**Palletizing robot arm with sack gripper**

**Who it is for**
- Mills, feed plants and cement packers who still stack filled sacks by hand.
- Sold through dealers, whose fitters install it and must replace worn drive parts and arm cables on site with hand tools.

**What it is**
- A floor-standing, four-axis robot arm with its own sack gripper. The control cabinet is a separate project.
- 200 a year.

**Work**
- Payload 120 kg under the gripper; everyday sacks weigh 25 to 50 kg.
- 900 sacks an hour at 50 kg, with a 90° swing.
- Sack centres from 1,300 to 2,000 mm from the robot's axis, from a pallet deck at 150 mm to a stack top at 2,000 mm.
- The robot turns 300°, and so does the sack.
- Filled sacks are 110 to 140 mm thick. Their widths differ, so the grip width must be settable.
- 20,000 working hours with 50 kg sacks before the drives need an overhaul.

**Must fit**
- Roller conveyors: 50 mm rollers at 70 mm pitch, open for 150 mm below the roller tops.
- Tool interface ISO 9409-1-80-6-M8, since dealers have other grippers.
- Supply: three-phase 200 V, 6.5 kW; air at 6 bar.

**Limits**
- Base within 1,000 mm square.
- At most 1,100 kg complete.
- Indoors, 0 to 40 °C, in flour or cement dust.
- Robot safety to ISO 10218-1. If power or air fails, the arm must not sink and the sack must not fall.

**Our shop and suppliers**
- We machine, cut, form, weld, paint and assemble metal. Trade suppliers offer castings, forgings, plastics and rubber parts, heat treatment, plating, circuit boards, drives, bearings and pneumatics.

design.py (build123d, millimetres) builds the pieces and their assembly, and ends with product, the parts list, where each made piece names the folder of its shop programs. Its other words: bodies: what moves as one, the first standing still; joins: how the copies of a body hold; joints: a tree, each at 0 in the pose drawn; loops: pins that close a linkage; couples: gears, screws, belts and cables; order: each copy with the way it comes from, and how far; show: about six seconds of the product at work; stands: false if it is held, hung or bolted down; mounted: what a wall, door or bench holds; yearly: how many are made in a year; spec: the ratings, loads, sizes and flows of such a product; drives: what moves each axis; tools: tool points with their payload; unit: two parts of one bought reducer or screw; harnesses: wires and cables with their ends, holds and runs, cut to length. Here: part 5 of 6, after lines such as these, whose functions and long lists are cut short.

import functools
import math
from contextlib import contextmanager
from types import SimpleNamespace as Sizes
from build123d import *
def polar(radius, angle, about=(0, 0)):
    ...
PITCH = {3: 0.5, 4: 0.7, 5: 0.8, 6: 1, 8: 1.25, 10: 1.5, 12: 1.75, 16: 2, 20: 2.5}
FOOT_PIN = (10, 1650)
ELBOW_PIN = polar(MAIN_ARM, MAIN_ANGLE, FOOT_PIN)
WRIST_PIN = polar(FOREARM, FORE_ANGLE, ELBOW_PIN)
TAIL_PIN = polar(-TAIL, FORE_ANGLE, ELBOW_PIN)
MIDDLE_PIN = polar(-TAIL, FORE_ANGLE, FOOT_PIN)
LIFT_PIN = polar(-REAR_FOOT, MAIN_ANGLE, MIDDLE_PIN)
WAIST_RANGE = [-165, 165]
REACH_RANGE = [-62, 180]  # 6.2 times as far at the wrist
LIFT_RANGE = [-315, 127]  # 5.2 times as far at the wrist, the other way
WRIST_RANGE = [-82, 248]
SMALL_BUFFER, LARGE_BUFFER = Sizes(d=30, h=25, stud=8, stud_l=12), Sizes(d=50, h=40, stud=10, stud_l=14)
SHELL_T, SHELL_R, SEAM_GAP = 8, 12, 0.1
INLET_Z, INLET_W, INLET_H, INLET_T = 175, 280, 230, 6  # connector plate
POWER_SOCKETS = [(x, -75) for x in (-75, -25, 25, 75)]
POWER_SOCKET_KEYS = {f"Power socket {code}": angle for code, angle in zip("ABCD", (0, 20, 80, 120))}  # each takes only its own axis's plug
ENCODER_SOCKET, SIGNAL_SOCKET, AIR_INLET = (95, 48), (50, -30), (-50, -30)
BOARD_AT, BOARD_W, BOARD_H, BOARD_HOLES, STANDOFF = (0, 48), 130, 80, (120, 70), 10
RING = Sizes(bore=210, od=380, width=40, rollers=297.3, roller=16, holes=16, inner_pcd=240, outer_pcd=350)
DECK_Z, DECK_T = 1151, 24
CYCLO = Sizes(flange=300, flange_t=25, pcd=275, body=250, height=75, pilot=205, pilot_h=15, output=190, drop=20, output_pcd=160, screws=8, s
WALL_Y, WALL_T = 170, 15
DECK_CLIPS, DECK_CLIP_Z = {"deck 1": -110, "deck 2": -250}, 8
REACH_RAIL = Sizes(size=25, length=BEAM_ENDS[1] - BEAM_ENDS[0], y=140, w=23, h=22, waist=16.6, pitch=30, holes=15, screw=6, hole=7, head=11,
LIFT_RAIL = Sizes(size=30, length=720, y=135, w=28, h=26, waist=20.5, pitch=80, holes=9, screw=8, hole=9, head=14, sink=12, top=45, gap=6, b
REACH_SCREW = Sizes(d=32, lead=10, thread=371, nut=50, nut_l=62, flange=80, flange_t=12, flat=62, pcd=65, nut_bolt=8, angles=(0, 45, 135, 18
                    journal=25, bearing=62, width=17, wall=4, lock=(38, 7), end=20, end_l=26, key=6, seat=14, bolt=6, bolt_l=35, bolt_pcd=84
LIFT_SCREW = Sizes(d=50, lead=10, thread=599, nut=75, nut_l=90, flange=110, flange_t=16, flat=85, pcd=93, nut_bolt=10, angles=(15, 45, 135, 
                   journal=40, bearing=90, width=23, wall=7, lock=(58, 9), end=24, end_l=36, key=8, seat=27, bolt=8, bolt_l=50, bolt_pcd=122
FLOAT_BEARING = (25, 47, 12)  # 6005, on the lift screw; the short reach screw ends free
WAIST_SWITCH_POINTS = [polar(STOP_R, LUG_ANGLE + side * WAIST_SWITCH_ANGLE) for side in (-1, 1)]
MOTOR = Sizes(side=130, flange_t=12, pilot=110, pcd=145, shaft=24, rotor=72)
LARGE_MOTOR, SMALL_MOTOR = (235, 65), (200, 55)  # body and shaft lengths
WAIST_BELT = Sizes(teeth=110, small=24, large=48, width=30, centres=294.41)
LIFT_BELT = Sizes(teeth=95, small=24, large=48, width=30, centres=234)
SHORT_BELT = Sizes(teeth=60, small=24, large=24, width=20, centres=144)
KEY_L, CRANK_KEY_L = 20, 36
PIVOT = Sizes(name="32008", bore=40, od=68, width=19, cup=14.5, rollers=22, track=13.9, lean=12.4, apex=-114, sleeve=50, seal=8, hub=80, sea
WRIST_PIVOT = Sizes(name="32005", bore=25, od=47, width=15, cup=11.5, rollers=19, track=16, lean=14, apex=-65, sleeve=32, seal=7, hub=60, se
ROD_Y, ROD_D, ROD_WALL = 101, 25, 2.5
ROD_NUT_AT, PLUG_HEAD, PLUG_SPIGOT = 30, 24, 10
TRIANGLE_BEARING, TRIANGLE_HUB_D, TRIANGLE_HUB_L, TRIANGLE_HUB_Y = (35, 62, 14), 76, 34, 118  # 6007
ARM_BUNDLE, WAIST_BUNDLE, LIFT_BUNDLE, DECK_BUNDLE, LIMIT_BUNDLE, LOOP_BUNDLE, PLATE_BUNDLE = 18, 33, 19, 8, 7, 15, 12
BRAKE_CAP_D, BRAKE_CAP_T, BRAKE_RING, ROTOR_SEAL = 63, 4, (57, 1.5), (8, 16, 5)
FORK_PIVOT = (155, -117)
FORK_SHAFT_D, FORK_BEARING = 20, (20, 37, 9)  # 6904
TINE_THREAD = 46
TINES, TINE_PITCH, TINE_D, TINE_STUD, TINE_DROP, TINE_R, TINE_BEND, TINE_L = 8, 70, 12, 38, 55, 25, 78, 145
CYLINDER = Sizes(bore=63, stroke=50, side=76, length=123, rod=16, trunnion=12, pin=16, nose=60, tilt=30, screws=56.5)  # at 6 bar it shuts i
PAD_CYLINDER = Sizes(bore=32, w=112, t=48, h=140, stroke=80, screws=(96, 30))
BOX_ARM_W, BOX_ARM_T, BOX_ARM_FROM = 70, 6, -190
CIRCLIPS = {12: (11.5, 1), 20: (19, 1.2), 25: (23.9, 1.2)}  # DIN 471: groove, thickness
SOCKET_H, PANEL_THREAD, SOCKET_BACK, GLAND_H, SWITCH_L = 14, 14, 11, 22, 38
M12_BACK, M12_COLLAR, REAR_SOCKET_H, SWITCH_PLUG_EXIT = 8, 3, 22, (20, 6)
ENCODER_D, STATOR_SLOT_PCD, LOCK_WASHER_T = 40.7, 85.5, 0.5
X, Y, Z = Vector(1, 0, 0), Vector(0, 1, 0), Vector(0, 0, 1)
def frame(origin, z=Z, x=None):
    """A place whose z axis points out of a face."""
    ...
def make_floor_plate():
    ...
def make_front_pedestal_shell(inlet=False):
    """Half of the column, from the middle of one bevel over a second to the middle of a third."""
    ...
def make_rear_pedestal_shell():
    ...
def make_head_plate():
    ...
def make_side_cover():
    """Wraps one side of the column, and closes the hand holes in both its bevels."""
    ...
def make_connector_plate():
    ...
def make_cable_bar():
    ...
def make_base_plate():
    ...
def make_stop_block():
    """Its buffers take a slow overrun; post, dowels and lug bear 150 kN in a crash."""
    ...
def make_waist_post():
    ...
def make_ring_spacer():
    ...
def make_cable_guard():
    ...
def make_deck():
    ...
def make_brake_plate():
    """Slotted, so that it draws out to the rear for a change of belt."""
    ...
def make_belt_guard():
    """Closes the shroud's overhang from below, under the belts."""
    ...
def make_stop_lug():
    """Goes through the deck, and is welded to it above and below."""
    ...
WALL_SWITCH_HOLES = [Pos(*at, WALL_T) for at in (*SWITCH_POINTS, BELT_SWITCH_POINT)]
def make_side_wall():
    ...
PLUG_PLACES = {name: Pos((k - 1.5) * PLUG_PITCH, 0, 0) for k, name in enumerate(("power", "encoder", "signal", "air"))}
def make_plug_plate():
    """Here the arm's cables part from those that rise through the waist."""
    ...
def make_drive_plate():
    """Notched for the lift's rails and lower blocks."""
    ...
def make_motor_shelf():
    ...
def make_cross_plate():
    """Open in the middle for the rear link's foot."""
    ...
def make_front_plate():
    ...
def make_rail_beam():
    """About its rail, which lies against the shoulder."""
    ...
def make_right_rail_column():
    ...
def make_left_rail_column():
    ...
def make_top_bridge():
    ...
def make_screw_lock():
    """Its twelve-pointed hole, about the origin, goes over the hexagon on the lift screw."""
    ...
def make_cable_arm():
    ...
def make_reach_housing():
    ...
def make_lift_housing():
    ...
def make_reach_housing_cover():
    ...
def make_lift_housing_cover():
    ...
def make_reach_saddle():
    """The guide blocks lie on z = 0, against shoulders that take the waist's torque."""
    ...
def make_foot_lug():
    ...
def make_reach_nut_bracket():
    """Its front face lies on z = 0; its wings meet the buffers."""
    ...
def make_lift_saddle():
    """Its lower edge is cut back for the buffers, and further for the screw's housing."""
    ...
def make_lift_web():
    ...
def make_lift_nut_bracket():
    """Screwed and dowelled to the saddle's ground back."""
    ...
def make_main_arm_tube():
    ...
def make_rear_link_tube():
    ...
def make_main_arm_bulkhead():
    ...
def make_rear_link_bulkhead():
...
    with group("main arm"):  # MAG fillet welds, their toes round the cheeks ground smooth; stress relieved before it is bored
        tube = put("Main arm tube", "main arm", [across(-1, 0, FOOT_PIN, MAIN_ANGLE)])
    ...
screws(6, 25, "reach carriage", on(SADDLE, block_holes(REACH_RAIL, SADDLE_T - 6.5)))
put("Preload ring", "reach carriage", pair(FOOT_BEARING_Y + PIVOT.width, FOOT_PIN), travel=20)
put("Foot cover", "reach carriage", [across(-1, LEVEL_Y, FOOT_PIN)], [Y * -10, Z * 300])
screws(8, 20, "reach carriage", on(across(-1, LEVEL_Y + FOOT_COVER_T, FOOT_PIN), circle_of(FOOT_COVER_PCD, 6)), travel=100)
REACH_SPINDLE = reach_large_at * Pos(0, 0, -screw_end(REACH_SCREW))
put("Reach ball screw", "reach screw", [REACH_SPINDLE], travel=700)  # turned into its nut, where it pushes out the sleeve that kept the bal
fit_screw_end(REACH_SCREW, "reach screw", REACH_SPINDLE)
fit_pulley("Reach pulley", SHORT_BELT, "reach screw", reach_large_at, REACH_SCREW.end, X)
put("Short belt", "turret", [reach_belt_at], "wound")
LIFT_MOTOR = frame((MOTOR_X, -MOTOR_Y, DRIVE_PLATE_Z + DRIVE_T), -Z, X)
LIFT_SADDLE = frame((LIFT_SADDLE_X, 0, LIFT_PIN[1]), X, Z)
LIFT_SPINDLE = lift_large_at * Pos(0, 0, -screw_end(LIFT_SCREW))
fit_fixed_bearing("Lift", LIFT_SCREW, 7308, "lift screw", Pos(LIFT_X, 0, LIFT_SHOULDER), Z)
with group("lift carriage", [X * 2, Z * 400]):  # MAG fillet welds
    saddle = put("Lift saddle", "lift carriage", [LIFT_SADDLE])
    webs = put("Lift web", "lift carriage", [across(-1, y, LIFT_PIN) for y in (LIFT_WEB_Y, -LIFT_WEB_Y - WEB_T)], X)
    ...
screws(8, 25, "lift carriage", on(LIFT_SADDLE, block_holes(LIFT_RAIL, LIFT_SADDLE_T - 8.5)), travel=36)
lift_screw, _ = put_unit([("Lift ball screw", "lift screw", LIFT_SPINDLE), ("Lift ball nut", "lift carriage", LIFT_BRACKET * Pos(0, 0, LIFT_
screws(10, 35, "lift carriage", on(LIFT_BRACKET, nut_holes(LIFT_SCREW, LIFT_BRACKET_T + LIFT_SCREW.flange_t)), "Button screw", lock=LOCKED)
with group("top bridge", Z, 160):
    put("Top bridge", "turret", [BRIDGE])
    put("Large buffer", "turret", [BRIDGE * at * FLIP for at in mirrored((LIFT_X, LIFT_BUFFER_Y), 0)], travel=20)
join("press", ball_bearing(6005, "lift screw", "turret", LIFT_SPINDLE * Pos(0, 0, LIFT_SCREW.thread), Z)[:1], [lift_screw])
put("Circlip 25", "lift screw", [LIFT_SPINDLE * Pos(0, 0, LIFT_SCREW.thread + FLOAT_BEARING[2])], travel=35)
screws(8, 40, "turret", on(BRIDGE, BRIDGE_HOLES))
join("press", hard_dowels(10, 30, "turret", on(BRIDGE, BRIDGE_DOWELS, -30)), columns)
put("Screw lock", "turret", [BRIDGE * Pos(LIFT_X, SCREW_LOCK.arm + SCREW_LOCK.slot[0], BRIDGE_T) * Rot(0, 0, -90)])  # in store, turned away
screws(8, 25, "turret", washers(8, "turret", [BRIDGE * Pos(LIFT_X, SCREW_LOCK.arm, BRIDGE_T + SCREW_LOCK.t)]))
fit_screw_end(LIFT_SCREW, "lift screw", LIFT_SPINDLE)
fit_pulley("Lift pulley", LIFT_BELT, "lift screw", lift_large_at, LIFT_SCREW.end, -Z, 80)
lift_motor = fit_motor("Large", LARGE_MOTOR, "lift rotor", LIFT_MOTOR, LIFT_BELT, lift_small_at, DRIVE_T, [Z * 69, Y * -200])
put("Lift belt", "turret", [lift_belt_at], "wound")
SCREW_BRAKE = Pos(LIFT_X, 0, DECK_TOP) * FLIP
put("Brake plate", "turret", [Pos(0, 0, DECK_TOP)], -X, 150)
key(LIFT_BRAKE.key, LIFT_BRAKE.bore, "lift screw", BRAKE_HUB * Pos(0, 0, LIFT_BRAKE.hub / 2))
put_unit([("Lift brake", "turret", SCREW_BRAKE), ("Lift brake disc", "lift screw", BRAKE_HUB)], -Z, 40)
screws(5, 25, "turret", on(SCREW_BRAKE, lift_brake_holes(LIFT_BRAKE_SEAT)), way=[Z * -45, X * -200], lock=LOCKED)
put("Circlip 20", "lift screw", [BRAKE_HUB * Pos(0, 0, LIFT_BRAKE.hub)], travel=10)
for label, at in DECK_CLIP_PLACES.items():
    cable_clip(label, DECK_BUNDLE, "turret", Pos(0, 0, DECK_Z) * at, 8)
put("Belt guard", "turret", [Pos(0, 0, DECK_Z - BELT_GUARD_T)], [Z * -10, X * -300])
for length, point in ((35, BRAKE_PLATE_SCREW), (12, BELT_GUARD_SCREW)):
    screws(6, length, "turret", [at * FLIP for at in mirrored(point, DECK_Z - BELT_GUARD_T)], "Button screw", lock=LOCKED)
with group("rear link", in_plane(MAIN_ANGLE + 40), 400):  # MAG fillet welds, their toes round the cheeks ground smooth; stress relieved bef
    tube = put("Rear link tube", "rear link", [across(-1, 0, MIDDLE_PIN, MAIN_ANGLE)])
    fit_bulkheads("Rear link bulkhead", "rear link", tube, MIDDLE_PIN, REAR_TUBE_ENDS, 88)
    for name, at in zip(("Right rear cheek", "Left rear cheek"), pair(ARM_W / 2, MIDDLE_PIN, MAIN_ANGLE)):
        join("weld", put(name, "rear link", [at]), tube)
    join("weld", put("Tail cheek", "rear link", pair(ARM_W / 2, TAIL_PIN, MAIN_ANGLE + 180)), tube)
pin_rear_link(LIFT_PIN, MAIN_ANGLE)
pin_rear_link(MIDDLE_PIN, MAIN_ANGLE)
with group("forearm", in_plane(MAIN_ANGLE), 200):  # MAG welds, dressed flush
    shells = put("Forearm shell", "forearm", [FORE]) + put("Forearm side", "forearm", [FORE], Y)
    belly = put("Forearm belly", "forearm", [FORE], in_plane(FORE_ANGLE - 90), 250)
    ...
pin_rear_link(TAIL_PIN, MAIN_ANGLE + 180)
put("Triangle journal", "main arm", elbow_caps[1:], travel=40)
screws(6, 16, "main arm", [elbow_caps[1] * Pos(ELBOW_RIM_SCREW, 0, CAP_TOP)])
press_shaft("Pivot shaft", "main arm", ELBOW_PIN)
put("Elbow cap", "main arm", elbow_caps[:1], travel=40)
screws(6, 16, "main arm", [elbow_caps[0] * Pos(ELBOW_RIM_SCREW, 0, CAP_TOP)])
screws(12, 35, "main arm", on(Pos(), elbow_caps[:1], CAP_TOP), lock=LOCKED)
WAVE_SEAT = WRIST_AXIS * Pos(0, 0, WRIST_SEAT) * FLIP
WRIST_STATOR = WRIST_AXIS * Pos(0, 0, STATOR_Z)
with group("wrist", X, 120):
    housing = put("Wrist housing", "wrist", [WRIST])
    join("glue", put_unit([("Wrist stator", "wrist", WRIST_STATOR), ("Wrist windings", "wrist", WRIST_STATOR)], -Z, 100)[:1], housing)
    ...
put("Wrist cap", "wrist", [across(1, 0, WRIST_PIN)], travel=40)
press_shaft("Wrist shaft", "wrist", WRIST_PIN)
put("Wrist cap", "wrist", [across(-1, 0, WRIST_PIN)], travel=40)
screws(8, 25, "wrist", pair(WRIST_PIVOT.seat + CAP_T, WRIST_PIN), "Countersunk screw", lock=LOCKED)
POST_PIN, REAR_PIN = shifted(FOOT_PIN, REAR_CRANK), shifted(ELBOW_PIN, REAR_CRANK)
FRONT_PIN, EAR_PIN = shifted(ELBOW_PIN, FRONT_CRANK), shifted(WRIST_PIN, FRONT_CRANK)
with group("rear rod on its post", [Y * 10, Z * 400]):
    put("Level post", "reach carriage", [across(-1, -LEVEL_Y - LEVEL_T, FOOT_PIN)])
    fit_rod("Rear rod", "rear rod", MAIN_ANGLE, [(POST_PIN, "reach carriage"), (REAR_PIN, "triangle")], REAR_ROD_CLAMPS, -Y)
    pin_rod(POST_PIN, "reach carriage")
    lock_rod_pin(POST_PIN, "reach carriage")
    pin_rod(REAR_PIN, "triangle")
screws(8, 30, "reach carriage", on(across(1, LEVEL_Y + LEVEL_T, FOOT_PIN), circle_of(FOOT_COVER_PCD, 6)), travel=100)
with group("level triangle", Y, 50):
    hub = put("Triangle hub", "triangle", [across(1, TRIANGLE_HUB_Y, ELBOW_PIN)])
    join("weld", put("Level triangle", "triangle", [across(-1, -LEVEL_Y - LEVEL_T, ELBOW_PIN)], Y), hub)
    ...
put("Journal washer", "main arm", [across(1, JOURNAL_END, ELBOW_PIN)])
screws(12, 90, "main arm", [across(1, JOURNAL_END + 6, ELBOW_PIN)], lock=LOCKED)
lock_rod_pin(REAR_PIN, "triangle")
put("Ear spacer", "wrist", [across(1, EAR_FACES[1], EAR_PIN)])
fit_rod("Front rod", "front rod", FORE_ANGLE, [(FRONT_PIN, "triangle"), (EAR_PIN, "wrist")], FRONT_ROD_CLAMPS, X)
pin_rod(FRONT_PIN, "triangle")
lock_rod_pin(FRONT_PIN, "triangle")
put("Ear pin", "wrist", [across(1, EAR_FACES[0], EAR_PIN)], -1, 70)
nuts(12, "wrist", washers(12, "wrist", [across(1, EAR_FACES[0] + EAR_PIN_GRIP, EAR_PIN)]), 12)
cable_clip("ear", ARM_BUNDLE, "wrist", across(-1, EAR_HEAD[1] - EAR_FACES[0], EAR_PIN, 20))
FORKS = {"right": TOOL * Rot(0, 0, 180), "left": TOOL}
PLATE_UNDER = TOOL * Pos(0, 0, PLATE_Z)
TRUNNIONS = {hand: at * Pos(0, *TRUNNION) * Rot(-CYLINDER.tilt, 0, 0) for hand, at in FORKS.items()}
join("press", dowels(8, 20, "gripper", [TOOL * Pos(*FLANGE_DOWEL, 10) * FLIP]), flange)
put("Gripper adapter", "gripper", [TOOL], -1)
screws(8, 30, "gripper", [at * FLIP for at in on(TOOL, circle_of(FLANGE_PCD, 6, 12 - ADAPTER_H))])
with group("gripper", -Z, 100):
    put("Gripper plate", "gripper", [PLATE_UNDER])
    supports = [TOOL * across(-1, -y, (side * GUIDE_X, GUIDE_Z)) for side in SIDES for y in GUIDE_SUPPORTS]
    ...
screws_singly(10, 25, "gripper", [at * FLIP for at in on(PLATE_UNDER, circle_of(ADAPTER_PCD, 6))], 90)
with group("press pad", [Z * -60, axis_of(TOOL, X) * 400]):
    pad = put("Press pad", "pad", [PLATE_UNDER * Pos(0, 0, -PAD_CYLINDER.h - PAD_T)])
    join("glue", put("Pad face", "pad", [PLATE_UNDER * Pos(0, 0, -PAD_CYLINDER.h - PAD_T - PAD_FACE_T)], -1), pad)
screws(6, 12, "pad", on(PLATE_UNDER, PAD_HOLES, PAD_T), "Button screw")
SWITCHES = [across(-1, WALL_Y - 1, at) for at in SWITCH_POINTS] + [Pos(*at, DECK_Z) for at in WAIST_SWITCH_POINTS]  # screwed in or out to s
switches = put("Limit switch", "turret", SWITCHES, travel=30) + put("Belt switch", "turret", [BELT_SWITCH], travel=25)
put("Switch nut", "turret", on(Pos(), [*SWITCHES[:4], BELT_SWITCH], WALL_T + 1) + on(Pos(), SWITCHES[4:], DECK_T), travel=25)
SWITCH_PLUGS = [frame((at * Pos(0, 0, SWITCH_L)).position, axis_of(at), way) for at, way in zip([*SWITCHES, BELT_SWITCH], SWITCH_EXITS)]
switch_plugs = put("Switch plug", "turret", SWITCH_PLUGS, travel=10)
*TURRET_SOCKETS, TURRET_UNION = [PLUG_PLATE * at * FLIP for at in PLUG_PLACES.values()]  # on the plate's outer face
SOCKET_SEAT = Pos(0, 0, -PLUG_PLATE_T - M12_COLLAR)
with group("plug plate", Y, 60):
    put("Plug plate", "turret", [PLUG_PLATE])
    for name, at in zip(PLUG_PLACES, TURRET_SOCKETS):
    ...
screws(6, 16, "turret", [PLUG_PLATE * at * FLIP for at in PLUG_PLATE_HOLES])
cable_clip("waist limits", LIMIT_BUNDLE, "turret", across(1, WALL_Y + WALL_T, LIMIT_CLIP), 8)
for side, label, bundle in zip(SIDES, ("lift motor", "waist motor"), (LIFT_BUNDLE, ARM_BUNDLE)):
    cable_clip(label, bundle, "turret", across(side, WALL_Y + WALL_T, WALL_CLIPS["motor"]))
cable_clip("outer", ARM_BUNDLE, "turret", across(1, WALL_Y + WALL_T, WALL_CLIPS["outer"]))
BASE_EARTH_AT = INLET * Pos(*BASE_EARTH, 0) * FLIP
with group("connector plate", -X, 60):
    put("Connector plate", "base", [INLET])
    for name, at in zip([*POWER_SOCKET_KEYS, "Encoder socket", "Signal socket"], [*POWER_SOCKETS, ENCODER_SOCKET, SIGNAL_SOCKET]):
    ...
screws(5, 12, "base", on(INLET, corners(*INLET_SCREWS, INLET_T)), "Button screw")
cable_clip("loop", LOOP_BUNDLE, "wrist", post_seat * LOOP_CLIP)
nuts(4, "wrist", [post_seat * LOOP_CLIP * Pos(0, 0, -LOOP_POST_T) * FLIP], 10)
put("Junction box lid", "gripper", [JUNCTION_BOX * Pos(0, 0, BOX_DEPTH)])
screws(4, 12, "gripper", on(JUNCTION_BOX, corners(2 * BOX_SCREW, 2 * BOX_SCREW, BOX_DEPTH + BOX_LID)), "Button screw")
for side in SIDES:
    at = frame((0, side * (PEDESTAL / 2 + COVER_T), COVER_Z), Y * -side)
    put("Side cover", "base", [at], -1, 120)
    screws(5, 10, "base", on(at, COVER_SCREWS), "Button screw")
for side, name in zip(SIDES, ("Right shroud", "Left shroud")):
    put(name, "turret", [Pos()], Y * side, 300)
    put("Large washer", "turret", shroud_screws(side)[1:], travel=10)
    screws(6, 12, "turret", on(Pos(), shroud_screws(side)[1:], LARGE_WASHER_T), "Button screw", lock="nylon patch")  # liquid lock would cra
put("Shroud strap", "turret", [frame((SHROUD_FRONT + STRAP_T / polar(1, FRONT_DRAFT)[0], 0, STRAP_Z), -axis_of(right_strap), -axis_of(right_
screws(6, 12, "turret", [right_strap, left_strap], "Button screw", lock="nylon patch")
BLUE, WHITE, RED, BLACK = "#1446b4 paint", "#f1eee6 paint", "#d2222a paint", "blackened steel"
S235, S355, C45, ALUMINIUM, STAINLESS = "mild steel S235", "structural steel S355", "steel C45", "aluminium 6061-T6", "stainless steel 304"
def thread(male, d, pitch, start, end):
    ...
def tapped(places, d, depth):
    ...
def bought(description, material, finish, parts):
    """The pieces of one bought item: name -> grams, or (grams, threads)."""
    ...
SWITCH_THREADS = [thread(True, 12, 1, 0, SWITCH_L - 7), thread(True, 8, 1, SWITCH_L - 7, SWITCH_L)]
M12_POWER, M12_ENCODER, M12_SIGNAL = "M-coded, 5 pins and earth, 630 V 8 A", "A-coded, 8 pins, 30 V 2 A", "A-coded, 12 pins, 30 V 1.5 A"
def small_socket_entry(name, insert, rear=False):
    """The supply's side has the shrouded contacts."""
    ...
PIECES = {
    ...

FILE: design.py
    **bought("manifold with three 5/2 spring-return solenoid valves, 24 V 1 W, inlet check valve and throttled exhausts, 8 bar", "aluminium", "#c8c8c4 paint", {"Valve manifold": 680}),
    **bought("push-in union elbow, 8 mm tube, with M6 stud", "brass", "nickel", {"Air elbow": (35, [thread(True, 6, 1, 0, -BOX_ARM_T)])}),
    **bought("push-in bulkhead union M16 x 1, 8 mm tube", "brass", "nickel", {"Air inlet": (38, [thread(True, 16, 1, 0, -PANEL_THREAD)])}),
    **bought("hex lock nut M16x1, 19 across flats", "brass", "nickel", {"Air inlet nut": (4, [thread(False, 16, 1, 0, 4)])}),
    **{name: bought(f"M23 power panel socket, 5 pins and earth, 630 V 28 A, keyed at {angle} degrees", "brass", "nickel", {name: (70, [thread(True, 25, 1.5, 0, PANEL_THREAD)])})[name]
       for name, angle in POWER_SOCKET_KEYS.items()},
    **small_socket_entry("Arm power socket", M12_POWER, True),
    **small_socket_entry("Arm encoder socket", M12_ENCODER, True),
    **small_socket_entry("Arm signal socket", M12_SIGNAL, True),
    **small_socket_entry("Wrist power socket", M12_POWER),
    **small_socket_entry("Wrist encoder socket", M12_ENCODER),
    **small_socket_entry("Gripper socket", M12_SIGNAL),
    **bought("M23 signal panel socket, 19 pins, 125 V 7 A", "brass", "nickel", {"Encoder socket": (65, [thread(True, 25, 1.5, 0, PANEL_THREAD)])}),
    **bought("M23 signal panel socket, 17 pins, 125 V 7 A", "brass", "nickel", {"Signal socket": (65, [thread(True, 25, 1.5, 0, PANEL_THREAD)])}),
    **bought("hex lock nut M25x1.5, 30 across flats", "brass", "nickel", {"Socket nut": (13, [thread(False, 25, 1.5, 0, 6)])}),

    **bought("inductive proximity switch M12 x 1, range 4, 24 V, two wires, normally closed, M8 connector", "brass", "nickel", {"Limit switch": (25, SWITCH_THREADS)}),
    **bought("optical proximity switch M12 x 1, range 50 with background suppression, 24 V, closed while it sees, M8 connector", "brass", "nickel", {"Belt switch": (25, SWITCH_THREADS)}),
    **bought("moulded M8 plug, angled, 3 pins", "PVC", "black plastic", {"Switch plug": (6, [thread(False, 8, 1, -6, 0)])}),
    **bought("hex lock nut M12x1, 17 across flats", "brass", "nickel", {"Switch nut": (4, [thread(False, 12, 1, 0, 4)])}),
    **bought("urethane buffer 30 x 25, 90 Shore A, stud M8", "rubber", "black rubber", {"Buffer": (35, [thread(True, 8, 1.25, 0, -SMALL_BUFFER.stud_l)])}),
    **bought("urethane buffer 50 x 40, 90 Shore A, stud M10", "rubber", "black rubber", {"Large buffer": (135, [thread(True, 10, 1.5, 0, -LARGE_BUFFER.stud_l)])}),
    **bought("hardened dowel pin 10 m6 x 30, steel, ISO 8734", "hardened steel, 60 HRC", "ground steel", {"Hardened dowel 10x30": 18.5}),
    **bought("hardened dowel pin 16 m6 x 40, steel, ISO 8734", "hardened steel, 60 HRC", "ground steel", {"Hardened dowel 16x40": 62}),
    **bought("earth stud M8 with nut and washers", "brass", "brass", {"Earth stud": (30, [thread(True, 8, 1.25, 0, -SHELL_T)])}),
    **bought("slotted shaft nut DIN 981 KM5, M25 x 1.5, self-locking", "steel", BLACK, {"Shaft nut M25": (28, [thread(False, 25, 1.5, 0, REACH_SCREW.lock[1])])}),
    **bought("slotted shaft nut DIN 981 KM8, M40 x 1.5, self-locking", "steel", BLACK, {"Shaft nut M40": (85, [thread(False, 40, 1.5, 0, LIFT_SCREW.lock[1])])}),
    **bought("shaft circlip DIN 471 25 x 1.2, groove 23.9 x 1.3", "spring steel", BLACK, {"Circlip 25": 1.9}),
    **bought("shaft circlip DIN 471 20 x 1.2, groove 19 x 1.3", "spring steel", BLACK, {"Circlip 20": 1.3}),
    **bought("shaft circlip DIN 471 12 x 1, groove 11.5 x 1.1", "spring steel", BLACK, {"Circlip 12": 0.5}),
    **bought("parallel key 6 x 6 x 20 with round ends", C45, "bright steel", {"Key 6": 5.3}),
    **bought("parallel key 6 x 6 x 36 with round ends", C45, "bright steel", {"Key 6x36": 9.8}),
    **bought("parallel key 8 x 7 x 20 with round ends", C45, "bright steel", {"Key 8": 8}),
    **bought("wrapped composite bush 12 x 14 x 12", "mild steel strip with sintered bronze and PTFE lining", "tin-plated steel", {"Plain bush 12x12": 3.7}),
    **bought("wrapped composite bush 16 x 18 x 15", "mild steel strip with sintered bronze and PTFE lining", "tin-plated steel", {"Plain bush 16x15": 6}),
    **bought("large washer ISO 7094 M6, 6.6 x 22 x 2", "steel", "zinc steel", {"Large washer": 5.4}),
    **bought("brass standoff M3 x 10 with 6 mm stud", "brass", "brass", {"Standoff": (2.2, [thread(True, 3, 0.5, 0, -6), thread(False, 3, 0.5, STANDOFF, STANDOFF - 6)])}),
    **bought("blanking plug M25 x 1.5", "PA6", "black plastic", {"Blanking plug M25": (6, [thread(True, 25, 1.5, 0, -6)])}),
    **bought("blanking plug M16 x 1.5", "PA6", "black plastic", {"Blanking plug M16": (3, [thread(True, 16, 1.5, 0, -6)])}),
    **bought("serrated lock washer DIN 6798 A 4.3", "spring steel", "zinc steel", {"Earth lock washer": 0.14}),
    "Earth screw": {"bought": "ISO4762 M4x6", "finish": "zinc steel"},
    **bought("cable gland M12 x 1.5 with reducing insert for 2 to 5 mm", "brass", "nickel", {"Small cable gland": (14, [thread(True, 12, 1.5, 0, -8)])}),
    "Cable gland": {"bought": "GLAND M12"},
    **{name: {"bought": f"rubber-lined steel P-clip for {name.split()[-1]} mm, 15 wide", "material": "zinc steel", "finish": "zinc steel", "grams": 15} for name in PLACES if name.startswith("Cable clip")},
}
for name in ("Long belt", "Lift belt", "Short belt", *[f"Circlip {d}" for d in CIRCLIPS]):
    PIECES[name]["flexible"] = True
PIECES["Slewing outer ring"]["finish"] = BLUE
PIECES["Rod plug"]["threads"] = [thread(False, 16, 2, 0, PLUG_HEAD + PLUG_SPIGOT)]
PIECES["Tine"]["threads"] = [thread(True, TINE_D, PITCH[TINE_D], TINE_STUD, TINE_STUD - TINE_THREAD)]
PIECES["Side wall"]["threads"] = [{**hole, "pitch": 1} for hole in tapped(WALL_SWITCH_HOLES, 12, WALL_T)]
PIECES["Deck"]["threads"] = [{**hole, "pitch": 1} for hole in tapped([Pos(*at, DECK_T) for at in WAIST_SWITCH_POINTS], 12, DECK_T)]


def copies(name, piece):
    return [at * piece for at in PLACES[name]]


if __name__ == "__main__":
    assembly = Compound(children=[
        *copies("Floor plate", make_floor_plate()),  # Floor plate
        *copies("Rear pedestal shell", make_rear_pedestal_shell()),  # Rear pedestal shell
        *copies("Front pedestal shell", make_front_pedestal_shell()),  # Front pedestal shell
        *copies("Cable bar", make_cable_bar()),  # Cable bar
        *copies("Cable clip 33", make_cable_clip(33)),  # Cable clip 33
        *copies("Button screw M6x10, thread lock", make_button_screw(6, 10)),  # Button screw M6x10, thread lock
        *copies("Earth lock washer", make_earth_lock_washer()),  # Earth lock washer
        *copies("Earth screw", make_earth_screw()),  # Earth screw
        *copies("Head plate", make_head_plate()),  # Head plate
        *copies("Earth stud", make_earth_stud()),  # Earth stud
        *copies("Base plate", make_base_plate()),  # Base plate
        *copies("Washer M20", make_washer(20)),  # Washer M20
        *copies("Hexagon bolt M20x50", make_hexagon_bolt(20, 50)),  # Hexagon bolt M20x50
        *copies("Waist post", make_waist_post()),  # Waist post
        *copies("Cap screw M12x45", make_cap_screw(12, 45)),  # Cap screw M12x45
        *copies("Slewing outer ring", make_slewing_outer_ring()),  # Slewing outer ring
        *copies("Slewing inner ring", make_slewing_inner_ring()),  # Slewing inner ring
        *copies("Hardened dowel 16x40", make_hardened_dowel(16, 40)),  # Hardened dowel 16x40
        *copies("Stop block", make_stop_block()),  # Stop block
        *copies("Cap screw M12x30", make_cap_screw(12, 30)),  # Cap screw M12x30
        *copies("Buffer", make_buffer(SMALL_BUFFER)),  # Buffer
        *copies("Ring spacer", make_ring_spacer()),  # Ring spacer
        *copies("Deck", make_deck()),  # Deck
        *copies("Side wall", make_side_wall()),  # Side wall
        *copies("Drive plate", make_drive_plate()),  # Drive plate
        *copies("Cross plate", make_cross_plate()),  # Cross plate
        *copies("Front plate", make_front_plate()),  # Front plate
        *copies("Motor shelf", make_motor_shelf()),  # Motor shelf
        *copies("Stop lug", make_stop_lug()),  # Stop lug
        *copies("Rail beam", make_rail_beam()),  # Rail beam
        *copies("Right rail column", make_right_rail_column()),  # Right rail column
        *copies("Left rail column", make_left_rail_column()),  # Left rail column
        *copies("Front bracket", make_front_bracket()),  # Front bracket
        *copies("Rear bracket", make_rear_bracket()),  # Rear bracket
        *copies("Cap screw M12x55", make_cap_screw(12, 55)),  # Cap screw M12x55
        *copies("Waist reducer casing", make_waist_reducer_casing()),  # Waist reducer casing
        *copies("Waist reducer output", make_waist_reducer_output()),  # Waist reducer output
        *copies("Waist reducer input", make_waist_reducer_input()),  # Waist reducer input
        *copies("Cap screw M12x100", make_cap_screw(12, 100)),  # Cap screw M12x100
        *copies("Waist pulley", make_pulley(WAIST_BELT, WAIST_BELT.large, CYCLO.bore)),  # Waist pulley
        *copies("Cap screw M5x40, thread lock", make_cap_screw(5, 40)),  # Cap screw M5x40, thread lock
        *copies("Cable guard", make_cable_guard()),  # Cable guard
        *copies("Small servo motor", make_motor_case(*SMALL_MOTOR)),  # Small servo motor
        *copies("Small motor rotor", make_motor_rotor(*SMALL_MOTOR)),  # Small motor rotor
        *copies("Key 8", make_key(8)),  # Key 8
        *copies("Small motor pulley", make_pulley(SHORT_BELT, SHORT_BELT.small, MOTOR.shaft, 8, flanged=True)),  # Small motor pulley
        *copies("Set screw M6x8, thread lock", make_set_screw(6, 8)),  # Set screw M6x8, thread lock
        *copies("Cap screw M8x40", make_cap_screw(8, 40)),  # Cap screw M8x40
        *copies("Washer M8", make_washer(8)),  # Washer M8
        *copies("Nut M8, thread lock", make_nut(8)),  # Nut M8, thread lock
        *copies("Cable arm", make_cable_arm()),  # Cable arm
        *copies("Cap screw M6x16, thread lock", make_cap_screw(6, 16)),  # Cap screw M6x16, thread lock
        *copies("Button screw M6x12, thread lock", make_button_screw(6, 12)),  # Button screw M6x12, thread lock
        *copies("Nut M6, thread lock", make_nut(6)),  # Nut M6, thread lock
        *copies("Cable clip 18", make_cable_clip(18)),  # Cable clip 18
        *copies("Reach housing", make_reach_housing()),  # Reach housing
        *copies("Bearing 7305 inner ring", make_inner_ring(REACH_SCREW.journal, REACH_SCREW.bearing, REACH_SCREW.width)),  # Bearing 7305 inner ring
        *copies("Bearing 7305 outer ring", make_outer_ring(REACH_SCREW.journal, REACH_SCREW.bearing, REACH_SCREW.width)),  # Bearing 7305 outer ring
        *copies("Reach housing cover", make_reach_housing_cover()),  # Reach housing cover
        *copies("Cap screw M6x30", make_cap_screw(6, 30)),  # Cap screw M6x30
        *copies("Reach rail", make_rail(REACH_RAIL)),  # Reach rail
        *copies("Reach guide block", make_guide_block(REACH_RAIL)),  # Reach guide block
        *copies("Cap screw M6x25", make_cap_screw(6, 25)),  # Cap screw M6x25
        *copies("Lift rail", make_rail(LIFT_RAIL)),  # Lift rail
        *copies("Lift guide block", make_guide_block(LIFT_RAIL)),  # Lift guide block
        *copies("Cap screw M8x30", make_cap_screw(8, 30)),  # Cap screw M8x30
        *copies("Large servo motor", make_motor_case(*LARGE_MOTOR)),  # Large servo motor
        *copies("Large motor rotor", make_motor_rotor(*LARGE_MOTOR)),  # Large motor rotor
        *copies("Large motor pulley", make_pulley(LIFT_BELT, LIFT_BELT.small, MOTOR.shaft, 8, flanged=True)),  # Large motor pulley
        *copies("Cap screw M8x45", make_cap_screw(8, 45)),  # Cap screw M8x45
        *copies("Long belt", make_belt(WAIST_BELT)),  # Long belt
        *copies("Large buffer", make_buffer(LARGE_BUFFER)),  # Large buffer
        *copies("Main arm tube", make_main_arm_tube()),  # Main arm tube
        *copies("Main arm bulkhead", make_main_arm_bulkhead()),  # Main arm bulkhead
        *copies("Foot cheek", make_foot_cheek()),  # Foot cheek
        *copies("Elbow cheek", make_elbow_cheek()),  # Elbow cheek
        *copies("Pivot hub", make_pivot_hub()),  # Pivot hub
        *copies("Short link web", make_short_link_web()),  # Short link web
        *copies("Bearing 32008 cup", make_taper_cup(PIVOT)),  # Bearing 32008 cup
        *copies("Bearing 32008 cone", make_taper_cone(PIVOT)),  # Bearing 32008 cone
        *copies("Shaft seal 50", make_shaft_seal(PIVOT)),  # Shaft seal 50
        *copies("Pivot spacer", make_pivot_spacer()),  # Pivot spacer
        *copies("Foot sleeve", make_foot_sleeve()),  # Foot sleeve
        *copies("Foot shaft", make_foot_shaft()),  # Foot shaft
        *copies("Foot lug", make_foot_lug()),  # Foot lug
        *copies("Reach saddle", make_reach_saddle()),  # Reach saddle
        *copies("Dowel 8x20", make_dowel(8, 20)),  # Dowel 8x20
        *copies("Hardened dowel 10x30", make_hardened_dowel(10, 30)),  # Hardened dowel 10x30
        *copies("Reach nut bracket", make_reach_nut_bracket()),  # Reach nut bracket
        *copies("Cap screw M10x35", make_cap_screw(10, 35)),  # Cap screw M10x35
        *copies("Reach ball nut", make_ball_nut(REACH_SCREW)),  # Reach ball nut
        *copies("Cap screw M8x25", make_cap_screw(8, 25)),  # Cap screw M8x25
        *copies("Preload ring", make_preload_ring()),  # Preload ring
        *copies("Foot cover", make_foot_cover()),  # Foot cover
        *copies("Cap screw M8x20", make_cap_screw(8, 20)),  # Cap screw M8x20
        *copies("Reach ball screw", make_ball_screw(REACH_SCREW)),  # Reach ball screw
        *copies("Shaft nut M25", make_shaft_nut(REACH_SCREW)),  # Shaft nut M25
        *copies("Key 6", make_key(6)),  # Key 6
        *copies("Reach pulley", make_pulley(SHORT_BELT, SHORT_BELT.large, REACH_SCREW.end, REACH_SCREW.key)),  # Reach pulley
        *copies("Short belt", make_belt(SHORT_BELT)),  # Short belt
        *copies("Lift housing", make_lift_housing()),  # Lift housing
        *copies("Bearing 7308 inner ring", make_inner_ring(LIFT_SCREW.journal, LIFT_SCREW.bearing, LIFT_SCREW.width)),  # Bearing 7308 inner ring
        *copies("Bearing 7308 outer ring", make_outer_ring(LIFT_SCREW.journal, LIFT_SCREW.bearing, LIFT_SCREW.width)),  # Bearing 7308 outer ring
        *copies("Lift housing cover", make_lift_housing_cover()),  # Lift housing cover
        *copies("Cap screw M8x50", make_cap_screw(8, 50)),  # Cap screw M8x50
        *copies("Lift saddle", make_lift_saddle()),  # Lift saddle
        *copies("Lift web", make_lift_web()),  # Lift web
        *copies("Lift nut bracket", make_lift_nut_bracket()),  # Lift nut bracket
        *copies("Cap screw M12x35", make_cap_screw(12, 35)),  # Cap screw M12x35
        *copies("Lift ball screw", make_ball_screw(LIFT_SCREW)),  # Lift ball screw
        *copies("Lift ball nut", make_ball_nut(LIFT_SCREW)),  # Lift ball nut
        *copies("Button screw M10x35, thread lock", make_button_screw(10, 35)),  # Button screw M10x35, thread lock
        *copies("Top bridge", make_top_bridge()),  # Top bridge
        *copies("Bearing 6005 inner ring", make_inner_ring(*FLOAT_BEARING)),  # Bearing 6005 inner ring
        *copies("Bearing 6005 outer ring", make_outer_ring(*FLOAT_BEARING)),  # Bearing 6005 outer ring
        *copies("Circlip 25", make_circlip(25)),  # Circlip 25
        *copies("Screw lock", make_screw_lock()),  # Screw lock
        *copies("Shaft nut M40", make_shaft_nut(LIFT_SCREW)),  # Shaft nut M40
        *copies("Lift pulley", make_pulley(LIFT_BELT, LIFT_BELT.large, LIFT_SCREW.end, LIFT_SCREW.key)),  # Lift pulley
        *copies("Lift belt", make_belt(LIFT_BELT)),  # Lift belt
        *copies("Brake plate", make_brake_plate()),  # Brake plate
        *copies("Lift brake", make_lift_brake()),  # Lift brake
        *copies("Lift brake disc", make_lift_brake_disc()),  # Lift brake disc
        *copies("Cap screw M5x25, thread lock", make_cap_screw(5, 25)),  # Cap screw M5x25, thread lock
        *copies("Circlip 20", make_circlip(20)),  # Circlip 20
        *copies("Cable clip 8", make_cable_clip(8)),  # Cable clip 8
        *copies("Button screw M4x8", make_button_screw(4, 8)),  # Button screw M4x8
        *copies("Belt guard", make_belt_guard()),  # Belt guard
        *copies("Button screw M6x35, thread lock", make_button_screw(6, 35)),  # Button screw M6x35, thread lock
        *copies("Rear link tube", make_rear_link_tube()),  # Rear link tube
        *copies("Rear link bulkhead", make_rear_link_bulkhead()),  # Rear link bulkhead
        *copies("Right rear cheek", make_right_rear_cheek()),  # Right rear cheek
        *copies("Left rear cheek", make_left_rear_cheek()),  # Left rear cheek
        *copies("Tail cheek", make_tail_cheek()),  # Tail cheek
        *copies("Link cap", make_link_cap()),  # Link cap
        *copies("Countersunk screw M5x16, thread lock", make_countersunk_screw(5, 16)),  # Countersunk screw M5x16, thread lock
        *copies("Pivot shaft", make_pivot_shaft()),  # Pivot shaft
        *copies("Countersunk screw M12x35, thread lock", make_countersunk_screw(12, 35)),  # Countersunk screw M12x35, thread lock
        *copies("Forearm shell", make_forearm_shell()),  # Forearm shell
        *copies("Forearm side", make_forearm_side()),  # Forearm side
        *copies("Forearm belly", make_forearm_belly()),  # Forearm belly
        *copies("Wrist hub", make_wrist_hub()),  # Wrist hub
        *copies("Set screw M6x6, thread lock", make_set_screw(6, 6)),  # Set screw M6x6, thread lock
        *copies("Bearing 32005 cup", make_taper_cup(WRIST_PIVOT)),  # Bearing 32005 cup
        *copies("Bearing 32005 cone", make_taper_cone(WRIST_PIVOT)),  # Bearing 32005 cone
        *copies("Shaft seal 32", make_shaft_seal(WRIST_PIVOT)),  # Shaft seal 32
        *copies("Wrist spacer", make_wrist_spacer()),  # Wrist spacer
        *copies("Triangle journal", make_triangle_journal()),  # Triangle journal
        *copies("Elbow cap", make_elbow_cap()),  # Elbow cap
        *copies("Cap screw M12x35, thread lock", make_cap_screw(12, 35)),  # Cap screw M12x35, thread lock
        *copies("Wrist housing", make_wrist_housing()),  # Wrist housing
        *copies("Wrist stator", make_wrist_stator()),  # Wrist stator
        *copies("Wrist windings", make_wrist_windings()),  # Wrist windings
        *copies("Wrist reducer housing", make_wrist_reducer_housing()),  # Wrist reducer housing
        *copies("Wrist reducer output", make_wrist_reducer_output()),  # Wrist reducer output
        *copies("Wrist reducer input", make_wrist_reducer_input()),  # Wrist reducer input
        *copies("Cap screw M5x20", make_cap_screw(5, 20)),  # Cap screw M5x20
        *copies("Rotor hub", make_rotor_hub()),  # Rotor hub
        *copies("Cap screw M4x35, thread lock", make_cap_screw(4, 35)),  # Cap screw M4x35, thread lock
        *copies("Wrist rotor", make_wrist_rotor()),  # Wrist rotor
        *copies("Wrist encoder ring", make_wrist_encoder_ring()),  # Wrist encoder ring
        *copies("Wrist motor cover", make_wrist_motor_cover()),  # Wrist motor cover
        *copies("Shaft seal 8", make_rotor_seal()),  # Shaft seal 8
        *copies("Wrist encoder reader", make_wrist_encoder_reader()),  # Wrist encoder reader
        *copies("Cap screw M3x12", make_cap_screw(3, 12)),  # Cap screw M3x12
        *copies("Wrist power socket", make_small_socket(SOCKET_H)),  # Wrist power socket
        *copies("Wrist encoder socket", make_small_socket(SOCKET_H)),  # Wrist encoder socket
        *copies("Wrist brake", make_wrist_brake()),  # Wrist brake
        *copies("Wrist brake disc", make_wrist_brake_disc()),  # Wrist brake disc
        *copies("Brake cap ring", make_o_ring(*BRAKE_RING)),  # Brake cap ring
        *copies("Brake cap", make_brake_cap()),  # Brake cap
        *copies("Cap screw M3x25", make_cap_screw(3, 25)),  # Cap screw M3x25
        *copies("Loop post", make_loop_post()),  # Loop post
        *copies("Button screw M4x25", make_button_screw(4, 25)),  # Button screw M4x25
        *copies("Tool flange", make_tool_flange()),  # Tool flange
        *copies("Cap screw M5x25", make_cap_screw(5, 25)),  # Cap screw M5x25
        *copies("Wrist cap", make_wrist_cap()),  # Wrist cap
        *copies("Wrist shaft", make_wrist_shaft()),  # Wrist shaft
        *copies("Countersunk screw M8x25, thread lock", make_countersunk_screw(8, 25)),  # Countersunk screw M8x25, thread lock
        *copies("Level post", make_level_post()),  # Level post
        *copies("Rear rod", make_rear_rod()),  # Rear rod
        *copies("Rod plug", make_rod_plug()),  # Rod plug
        *copies("Cable clip 25", make_cable_clip(25)),  # Cable clip 25
        *copies("Rod end", make_rod_end()),  # Rod end
        *copies("Rod end ball", make_rod_end_ball()),  # Rod end ball
        *copies("Nut M16, thread lock", make_nut(16)),  # Nut M16, thread lock
        *copies("Rod spacer", make_rod_spacer()),  # Rod spacer
        *copies("Rod pin", make_rod_pin()),  # Rod pin
        *copies("Washer M12", make_washer(12)),  # Washer M12

        *copies("Nut M12, thread lock", make_nut(12)),  # Nut M12, thread lock
        *copies("Triangle hub", make_triangle_hub()),  # Triangle hub
        *copies("Level triangle", make_level_triangle()),  # Level triangle
        *copies("Bearing 6007 inner ring", make_inner_ring(*TRIANGLE_BEARING)),  # Bearing 6007 inner ring
        *copies("Bearing 6007 outer ring", make_outer_ring(*TRIANGLE_BEARING)),  # Bearing 6007 outer ring
        *copies("Journal spacer", make_journal_spacer()),  # Journal spacer
        *copies("Journal washer", make_journal_washer()),  # Journal washer
        *copies("Cap screw M12x90, thread lock", make_cap_screw(12, 90)),  # Cap screw M12x90, thread lock
        *copies("Ear spacer", make_ear_spacer()),  # Ear spacer
        *copies("Front rod", make_front_rod()),  # Front rod
        *copies("Ear pin", make_ear_pin()),  # Ear pin
        *copies("Gripper adapter", make_gripper_adapter()),  # Gripper adapter
        *copies("Gripper plate", make_gripper_plate()),  # Gripper plate
        *copies("Guide support", make_guide_support()),  # Guide support
        *copies("Pad cylinder", make_pad_cylinder()),  # Pad cylinder
        *copies("Pad piston", make_pad_piston()),  # Pad piston
        *copies("Cap screw M6x20", make_cap_screw(6, 20)),  # Cap screw M6x20
        *copies("Fork shaft", make_fork_shaft()),  # Fork shaft
        *copies("Key 6x36", make_key(6, CRANK_KEY_L)),  # Key 6x36
        *copies("Fork crank", make_fork_crank()),  # Fork crank
        *copies("Plain bush 12x12", make_plain_bush(12, 12)),  # Plain bush 12x12
        *copies("Fork lug", make_fork_lug()),  # Fork lug
        *copies("Bearing 6904 inner ring", make_inner_ring(*FORK_BEARING)),  # Bearing 6904 inner ring
        *copies("Bearing 6904 outer ring", make_outer_ring(*FORK_BEARING)),  # Bearing 6904 outer ring
        *copies("Fork spacer", make_fork_spacer()),  # Fork spacer
        *copies("Fork beam", make_fork_beam()),  # Fork beam
        *copies("Side plate hanger", make_side_plate_hanger()),  # Side plate hanger
        *copies("Side plate", make_side_plate()),  # Side plate
        *copies("Button screw M6x16, thread lock", make_button_screw(6, 16)),  # Button screw M6x16, thread lock
        *copies("Fork cylinder", make_fork_cylinder()),  # Fork cylinder
        *copies("Fork piston rod", make_fork_piston_rod()),  # Fork piston rod
        *copies("Trunnion block", make_trunnion_block()),  # Trunnion block
        *copies("Plain bush 16x15", make_plain_bush(16, 15)),  # Plain bush 16x15
        *copies("Clevis pin", make_clevis_pin()),  # Clevis pin
        *copies("Circlip 12", make_circlip(12)),  # Circlip 12
        *copies("Guide slider", make_guide_slider()),  # Guide slider
        *copies("Cap screw M6x40", make_cap_screw(6, 40)),  # Cap screw M6x40
        *copies("Cap screw M5x40", make_cap_screw(5, 40)),  # Cap screw M5x40
        *copies("Fork lever", make_fork_lever()),  # Fork lever
        *copies("Lever washer", make_lever_washer()),  # Lever washer
        *copies("Cap screw M6x20, thread lock", make_cap_screw(6, 20)),  # Cap screw M6x20, thread lock
        *copies("Tine bar", make_tine_bar()),  # Tine bar
        *copies("Tine", make_tine()),  # Tine
        *copies("Cap screw M8x30, thread lock", make_cap_screw(8, 30)),  # Cap screw M8x30, thread lock
        *copies("Guide bar", make_guide_bar()),  # Guide bar
        *copies("Valve manifold", make_valve_manifold()),  # Valve manifold
        *copies("Cable clip 12", make_cable_clip(12)),  # Cable clip 12
        *copies("Button screw M4x12", make_button_screw(4, 12)),  # Button screw M4x12
        *copies("Junction box", make_junction_box()),  # Junction box
        *copies("Box arm", make_box_arm()),  # Box arm
        *copies("Button screw M5x12", make_button_screw(5, 12)),  # Button screw M5x12
        *copies("Small cable gland", make_small_cable_gland()),  # Small cable gland
        *copies("Cable gland", make_cable_gland()),  # Cable gland
        *copies("Gripper socket", make_small_socket(SOCKET_H)),  # Gripper socket
        *copies("Blanking plug M25", make_blanking_plug(25)),  # Blanking plug M25
        *copies("Blanking plug M16", make_blanking_plug(16)),  # Blanking plug M16
        *copies("Air elbow", make_air_elbow()),  # Air elbow
        *copies("Standoff", make_standoff()),  # Standoff
        *copies("Gripper board", make_gripper_board()),  # Gripper board
        *copies("Cap screw M3x6", make_cap_screw(3, 6)),  # Cap screw M3x6
        *copies("Cap screw M10x25", make_cap_screw(10, 25)),  # Cap screw M10x25
        *copies("Press pad", make_press_pad()),  # Press pad
        *copies("Pad face", make_pad_face()),  # Pad face
        *copies("Limit switch", make_limit_switch()),  # Limit switch
        *copies("Belt switch", make_limit_switch()),  # Belt switch
        *copies("Switch nut", make_nut(12, 17, 4)),  # Switch nut
        *copies("Switch plug", make_switch_plug()),  # Switch plug
        *copies("Plug plate", make_plug_plate()),  # Plug plate
        *copies("Arm power socket", make_small_socket(REAR_SOCKET_H)),  # Arm power socket
        *copies("Arm encoder socket", make_small_socket(REAR_SOCKET_H)),  # Arm encoder socket
        *copies("Arm signal socket", make_small_socket(REAR_SOCKET_H)),  # Arm signal socket
        *copies("Air inlet", make_air_inlet()),  # Air inlet
        *copies("Air inlet nut", make_nut(16, 19, 4)),  # Air inlet nut
        *copies("Cable clip 7", make_cable_clip(7)),  # Cable clip 7
        *copies("Cable clip 19", make_cable_clip(19)),  # Cable clip 19
        *copies("Connector plate", make_connector_plate()),  # Connector plate
        *copies("Power socket A", make_panel_socket(30)),  # Power socket A
        *copies("Socket nut", make_nut(25, 30, 6)),  # Socket nut
        *copies("Power socket B", make_panel_socket(30)),  # Power socket B
        *copies("Power socket C", make_panel_socket(30)),  # Power socket C
        *copies("Power socket D", make_panel_socket(30)),  # Power socket D
        *copies("Encoder socket", make_panel_socket(28)),  # Encoder socket
        *copies("Signal socket", make_panel_socket(28)),  # Signal socket
        *copies("Encoder board", make_encoder_board()),  # Encoder board
        *copies("Cable clip 15", make_cable_clip(15)),  # Cable clip 15
        *copies("Button screw M4x10", make_button_screw(4, 10)),  # Button screw M4x10
        *copies("Nut M4, thread lock", make_nut(4)),  # Nut M4, thread lock
        *copies("Junction box lid", make_junction_box_lid()),  # Junction box lid
        *copies("Side cover", make_side_cover()),  # Side cover
        *copies("Button screw M5x10", make_button_screw(5, 10)),  # Button screw M5x10
        *copies("Right shroud", make_right_shroud()),  # Right shroud
        *copies("Large washer", make_large_washer()),  # Large washer
        *copies("Button screw M6x12, nylon patch", make_button_screw(6, 12)),  # Button screw M6x12, nylon patch
        *copies("Left shroud", make_left_shroud()),  # Left shroud
        *copies("Shroud strap", make_shroud_strap()),  # Shroud strap
    ])


# ================================================================ how it moves
def hinge(name, parent, body, at, axis, limits=None):
    return {"name": name, "type": "hinge", "on": parent, "moves": body, "at": numbers(at), "axis": numbers(axis), **({"range": limits} if limits else {})}


def slide(name, parent, body, at, axis, limits):
    return {**hinge(name, parent, body, at, axis, limits), "type": "slide"}


def pin(name, parent, body, point, limits=None, y=0):
    return hinge(name, parent, body, (point[0], y, point[1]), -Y, limits)


def closing_pin(first, second, point, y=0):
    return {"between": [first, second], "at": numbers((point[0], y, point[1])), "axis": [0, 1, 0]}


JOINTS = [
    hinge("waist", "base", "turret", (0, 0, RING_Z + RING.width / 2), Z, WAIST_RANGE),
    slide("reach", "turret", "reach carriage", SADDLE.position, X, REACH_RANGE),
    slide("lift", "turret", "lift carriage", LIFT_SADDLE.position, Z, LIFT_RANGE),
    pin("shoulder", "reach carriage", "main arm", FOOT_PIN),
    pin("elbow", "main arm", "forearm", ELBOW_PIN),
    pin("wrist pitch", "forearm", "wrist", WRIST_PIN),
    hinge("wrist turn", "wrist", "gripper", WAVE_SEAT.position, Z, WRIST_RANGE),
    pin("rear foot", "lift carriage", "rear link", LIFT_PIN),
    pin("short link", "main arm", "short link", FOOT_PIN),
    pin("triangle", "main arm", "triangle", ELBOW_PIN, y=TRIANGLE_HUB_Y),
    pin("rear rod", "reach carriage", "rear rod", POST_PIN, y=ROD_Y),  # the four rod ends are balls
    pin("front rod", "triangle", "front rod", FRONT_PIN, y=ROD_Y),
    hinge("waist input", "turret", "waist input", REDUCER.position, Z),
    hinge("waist rotor", "turret", "waist rotor", WAIST_MOTOR.position, Z),
    hinge("reach screw", "turret", "reach screw", REACH_SPINDLE.position, X),
    hinge("reach rotor", "turret", "reach rotor", REACH_MOTOR_AT.position, X),
    hinge("lift screw", "turret", "lift screw", LIFT_SPINDLE.position, Z),
    hinge("lift rotor", "turret", "lift rotor", LIFT_MOTOR.position, Z),
    hinge("wrist rotor", "wrist", "wrist rotor", WRIST_STATOR.position, Z),
    slide("pad", "gripper", "pad", PLATE_UNDER.position, -Z, [0, PAD_CYLINDER.stroke]),
]
LOOPS = [
    closing_pin("rear link", "forearm", TAIL_PIN),
    closing_pin("rear link", "short link", MIDDLE_PIN),
    closing_pin("rear rod", "triangle", REAR_PIN, ROD_Y),
    closing_pin("front rod", "wrist", EAR_PIN, ROD_Y),
]
DRIVES = [
    {"joint": "waist", "by": waist_motor, "rated": 1600, "peak": 4000, "speed": 110, "brake": True},
    {"joint": "reach", "by": reach_motor, "rated": 5400, "peak": 14000, "speed": 240, "brake": True},
    {"joint": "lift", "by": lift_motor, "rated": 14300, "peak": 28000, "speed": 250, "brake": True},
    {"joint": "wrist turn", "by": ["Wrist stator-1", "Wrist rotor-1"], "rated": 118, "peak": 300, "speed": 250, "brake": True},
    {"joint": "pad", "by": ["Pad cylinder-1", "Pad piston-1"], "rated": 400, "peak": 480, "speed": 300},  # the cylinders at 5 and 6 bar
]
for number, (hand, at) in enumerate(FORKS.items(), 1):
    along = axis_of(at, X)
    JOINTS += [
        hinge(f"{hand} fork", "gripper", f"{hand} fork", (at * Pos(0, *FORK_PIVOT)).position, along),
        hinge(f"{hand} cylinder", "gripper", f"{hand} cylinder", TRUNNIONS[hand].position, along),
        slide(f"{hand} piston", f"{hand} cylinder", f"{hand} piston", TRUNNIONS[hand].position, -axis_of(TRUNNIONS[hand], Y), [0, CYLINDER.stroke]),
    ]
    LOOPS.append({"between": [f"{hand} piston", f"{hand} fork"], "at": numbers((at * Pos(0, *CRANK_PIN)).position), "axis": numbers(along)})
    DRIVES.append({"joint": f"{hand} piston", "by": [f"Fork cylinder-{number}", f"Fork piston rod-{number}"], "rated": 1450, "peak": 1740, "speed": 200})

# ================================================================ wiring
# The controller stands in its own cabinet; its stop circuit takes the torque off all four drives and drops the brakes.
#   200 V three-phase, from four servo drives: waist and lift 16 A, reach 11 A, wrist 3 A, one keyed M23 socket and cable each; earth by each cable, and by the stud on the pedestal
#   24 V brakes, from each drive's brake output: 0.9 A (wrist 0.5 A; lift 1.8 A, with the brake on its screw), in the motor's socket
#   5 V, 0.5 A, from the drives: four absolute encoders, by the encoder socket and a fuse on the encoder board, whose cell keeps their counts
#   24 V, 0.2 A, from the input and output board: six limit switches and the belt switch, which open the stop circuit, by the encoder socket; three valves and two reed switches by the signal socket and the gripper board
#   air at 6 bar: by two bulkhead unions to the valve manifold, and from there to the three cylinders; without current the forks shut, and without air their end locks keep them so
# The wiring parts at the turning frame, the wrist and the gripper; with its upper ends unplugged, the waist's belt passes over it.
def encoder_nets(axis):
    return ["+5V", "GND", "VBAT", "GND", f"DATA{axis}_A", f"DATA{axis}_B"]


def limit_nets(number):
    return ["+24V", f"LIMIT{number}"]


LIMITS = range(1, len(SWITCHES) + 1)
BELT_NETS = ["+24V", "BELT", "GND"]
TRUNK_NETS = ["+5V_IN", "GND", *[net for axis in (1, 2, 3, 4) for net in encoder_nets(axis)[4:]], "GND", "+24V", *[limit_nets(number)[1] for number in LIMITS], "BELT"]
VALVE_NETS = ["GND", "VALVE1", "VALVE2", "VALVE3"]
REED_NETS = ["REED_24V", "REED1", "REED_24V", "REED2"]
GRIPPER_NETS = ["+24V", *VALVE_NETS, *REED_NETS[1::2]]
COLOURS = ["brown", "white", "green", "yellow", "grey", "pink", "blue", "red"]
PINS_IN_TURN = range(1, len(COLOURS) + 1)
SENSOR_PINS = (1, 4, 3)  # IEC 61076-2-104, M8 with three pins: supply, output, 0 V
M12_POWER_PINS = (1, 2, 6, 4, 5, 3)  # IEC 61076-2-111, M-coded, for a motor's nets: here the sixth contact is the leading earth


def spot(base, x, y, z):
    return [round(value) for value in (base * Pos(x, y, z)).position]


def end(copy, by, at, **more):
    return {"on": copy, "by": by, "at": numbers(at.position), "out": numbers(axis_of(at)), "row": numbers(axis_of(at, X)), **more}


def gland_hold(copy):
    name, number = copy.split("-")
    at = PLACES[name][int(number) - 1]
    return {"by": copy, "at": numbers((at * Pos(0, 0, GLAND_H / 2)).position), "along": numbers(axis_of(at))}


def rod_tie(rod, first_pin, angle, along, turn=0):
    """The cables lie on the rod's far side, or `turn` degrees round toward its front."""
    at = frame(Vector(first_pin[0], ROD_Y, first_pin[1]) + in_plane(angle) * along, in_plane(angle), Y)
    return {"tie": rod, "at": numbers((at * Pos(*polar((ROD_D + ARM_BUNDLE) / 2, turn), 0)).position), "along": numbers(in_plane(angle))}


def cable(kind, d, start, finish, nets, amps, near_pins=PINS_IN_TURN, far_pins=PINS_IN_TURN):
    currents = amps if isinstance(amps, list) else [amps] * len(nets)
    cores = [[net, str(near_pins[k]), str(far_pins[k]), "green-yellow" if net == "PE" else COLOURS[k], currents[k]] for k, net in enumerate(nets)]
    return {"kind": kind, "d": d, "from": start, "to": finish, "cores": cores}


def covered(cover, *via):
    return {"via": list(via), "cover": cover}


def hose(d, start, finish):
    return {"kind": f"PU hose {d}x{d - 2} black", "d": d, "from": start, "to": finish}


def motor_nets(axis):
    """In the order of an M23 socket's pins: the third is the leading earth contact."""
    return [f"U{axis}", f"V{axis}", "PE", f"BRAKE{axis}+", f"BRAKE{axis}-", f"W{axis}"]


def motor_cable(axis, amps, brake_amps, start, finish, **pins):
    kind, d, brake_core = POWER_CABLES[amps]
    made = cable(kind, d, start, finish, motor_nets(axis), [amps, amps, 0, brake_amps, brake_amps, amps], **pins)
    for core in made["cores"][3:5]:
        core[3] += brake_core
    return made


def angled_plug(copy, by, at, way, **more):
    return end(copy, by, frame(at.position, axis_of(at), axis_of(at).cross(way)), exit=numbers(way), **more)


def socket_back(copy, at, pitch):
    return end(copy, "solder", at * Pos(0, 0, -M12_BACK) * FLIP, pitch=pitch)


def earth_lug(copy, at, out):
    return end(copy, "ring M4", frame((at * Pos(0, 0, LOCK_WASHER_T)).position, out, axis_of(at)))


def inlet_back(point, depth=SOCKET_BACK):
    return INLET * Pos(*point, -depth) * FLIP


SERVOS = {"waist": (waist_motor, WAIST_MOTOR, LARGE_MOTOR, 16), "reach": (reach_motor, REACH_MOTOR_AT, SMALL_MOTOR, 11), "lift": (lift_motor, LIFT_MOTOR, LARGE_MOTOR, 16)}
POWER_CABLES = {16: ("6x4 screened robot cable", 13.4, " 1 mm2"), 11: ("6x2.5 screened robot cable", 12, " 1 mm2"), 3: ("6x0.5 screened robot cable", 7.2, "")}
ENCODER_CABLE, GRIPPER_CABLE = ("6x0.14 screened robot cable", 5), ("7x0.25 robot cable", 6)
ARM_PLUGS = {"power": "M12 power 6", "encoder": "M12 8", "signal": "M12 12"}
LAST_CLIP = CLIPS["outer"]["by"]
BASE_ENDS = {
    **{f"power {axis}": end(f"{name}-1", "solder", inlet_back(point), pitch=3.5) for axis, (name, point) in enumerate(zip(POWER_SOCKET_KEYS, POWER_SOCKETS), 1)},
    "signal": end("Signal socket-1", "solder", inlet_back(SIGNAL_SOCKET), pitch=2),
    "air": end("Air inlet-2", "fitting", inlet_back(AIR_INLET, PANEL_THREAD - INLET_T)),
    **{f"J{number}": {"board": "Encoder board-1", "ref": f"J{number}", "keyed": "numbered sleeve"} for number in range(2, 13)},
}
ROBOT_HARNESS = {
    "name": "Robot",
    "after": LAST_CLIP,
    "ends": {
        **BASE_ENDS,
        **{f"{name} {kind}": end(motor[0], plug, at * mouth, fitted_in_place=True, keyed="by length and label")
           for name, (motor, at, size, _) in SERVOS.items() for kind, plug, mouth in zip(("power", "encoder"), ("M23 6", "M12 8"), motor_sockets(size[0]))},
        **{name: end(switch, "M8 3", at * frame((SWITCH_PLUG_EXIT[0], 0, SWITCH_PLUG_EXIT[1]), X), drawn=plug, keyed="by length and label")
           for name, switch, plug, at in zip([*[f"limit {number}" for number in LIMITS], "belt"], switches, switch_plugs, SWITCH_PLUGS)},
        "screw brake": end("Lift brake-1", "M8 4", SCREW_BRAKE * LIFT_BRAKE_SOCKET),
        **{f"arm {name}": socket_back(f"Arm {name} socket-1", at * SOCKET_SEAT, 1.5) for name, at in zip(ARM_PLUGS, TURRET_SOCKETS)},
        "arm air": end("Air inlet-1", "fitting", TURRET_UNION * Pos(0, 0, -PANEL_THREAD) * FLIP),
    },
    "holds": {label: CLIPS[label] for label in ("pedestal", "waist", "lift motor", "waist motor", "waist limits", *DECK_CLIPS)},
    "runs": [
        *[[name, 320 if name.startswith("J") else 435 if name == "power 3" else 400, "pedestal"] for name in BASE_ENDS],
        ["pedestal", 1090, "waist"],
        ["waist", 425, [5, 65, 1400], [70, 130, 1388], "reach power"],
        ["waist", 240, [5, 45, 1385], [50, 85, 1380], "reach encoder"],
        covered("ties", "waist", 303, [-5, -90, 1405], "lift motor"),
        covered("ties", "waist", 345, [0, 90, 1410], "waist motor"),
        ["lift motor", 420, [-130, -208, 1660], "lift power"],
        ["lift motor", 335, [-110, -208, 1615], "lift encoder"],
        ["lift motor", 150, [-35, -215, 1540], "limit 1"],
        ["lift motor", 305, [60, -212, 1560], "limit 2"],
        ["lift motor", 480, [-40, -205, 1530], [-70, -200, 1400], [-55, -210, 1215], "deck 1", 142, "deck 2"],
        ["deck 2", 150, [-300, -218, 1180], [-318, -222, 1225], "limit 3"],
        ["deck 2", 110, [-300, -215, 1160], "belt"],
        ["deck 2", 248, [-355, -209, 1168], [-386, -198, 1167], [-394, -150, 1163], "screw brake"],
        ["lift motor", 575, [-80, -195, 1760], [-230, -215, 1865], "limit 4"],
        ["waist", 320, [40, 100, 1375], [68, 185, 1335], "waist limits"],
        ["waist limits", 115, "limit 5"],
        ["waist limits", 185, [10, 200, 1205], "limit 6"],
        ["waist motor", 440, [-110, 205, 1710], "waist power"],
        ["waist motor", 525, [-140, 215, 1745], "waist encoder"],
        *[["waist", length, [round(at.position.X / 2), 55, 1385], f"arm {name}"] for name, at, length in zip(PLUG_PLACES, [*TURRET_SOCKETS, TURRET_UNION], (240, 230, 225, 230))],
    ],
    "cables": [
        *[motor_cable(axis, data[3], 0.9, f"power {axis}", f"{name} power") for axis, (name, data) in enumerate(SERVOS.items(), 1)],
        motor_cable(4, 3, 0.5, "power 4", "arm power", far_pins=M12_POWER_PINS),
        cable("2x0.25 robot cable", 4, "power 3", "screw brake", motor_nets(3)[3:5], 0.9, near_pins=(4, 5)),
        *[cable(*ENCODER_CABLE, f"J{axis + 1}", f"{name} encoder", encoder_nets(axis), 0.13) for axis, name in enumerate([*SERVOS, "arm"], 1)],
        *[cable("2x0.14 robot cable", 3.3, f"J{number + 5}", f"limit {number}", limit_nets(number), 0.01, far_pins=SENSOR_PINS) for number in LIMITS],
        cable("3x0.14 robot cable", 3.5, "J12", "belt", BELT_NETS, 0.02, far_pins=SENSOR_PINS),
        cable(*GRIPPER_CABLE, "signal", "arm signal", GRIPPER_NETS, 0.15),
        hose(8, "air", "arm air"),
    ],
}
EARTH_HARNESS = {
    "name": "Connector plate bond",
    "after": LAST_CLIP,
    "ends": {"pedestal": earth_lug(bar_earth, BAR_EARTH_AT, -Z), "plate": earth_lug(plate_earth, BASE_EARTH_AT, Z)},
    "runs": [["pedestal", 260, "plate"]],
    "wires": [["PE", "pedestal.1", "plate.1", "4 mm2 green-yellow flex"]],
}
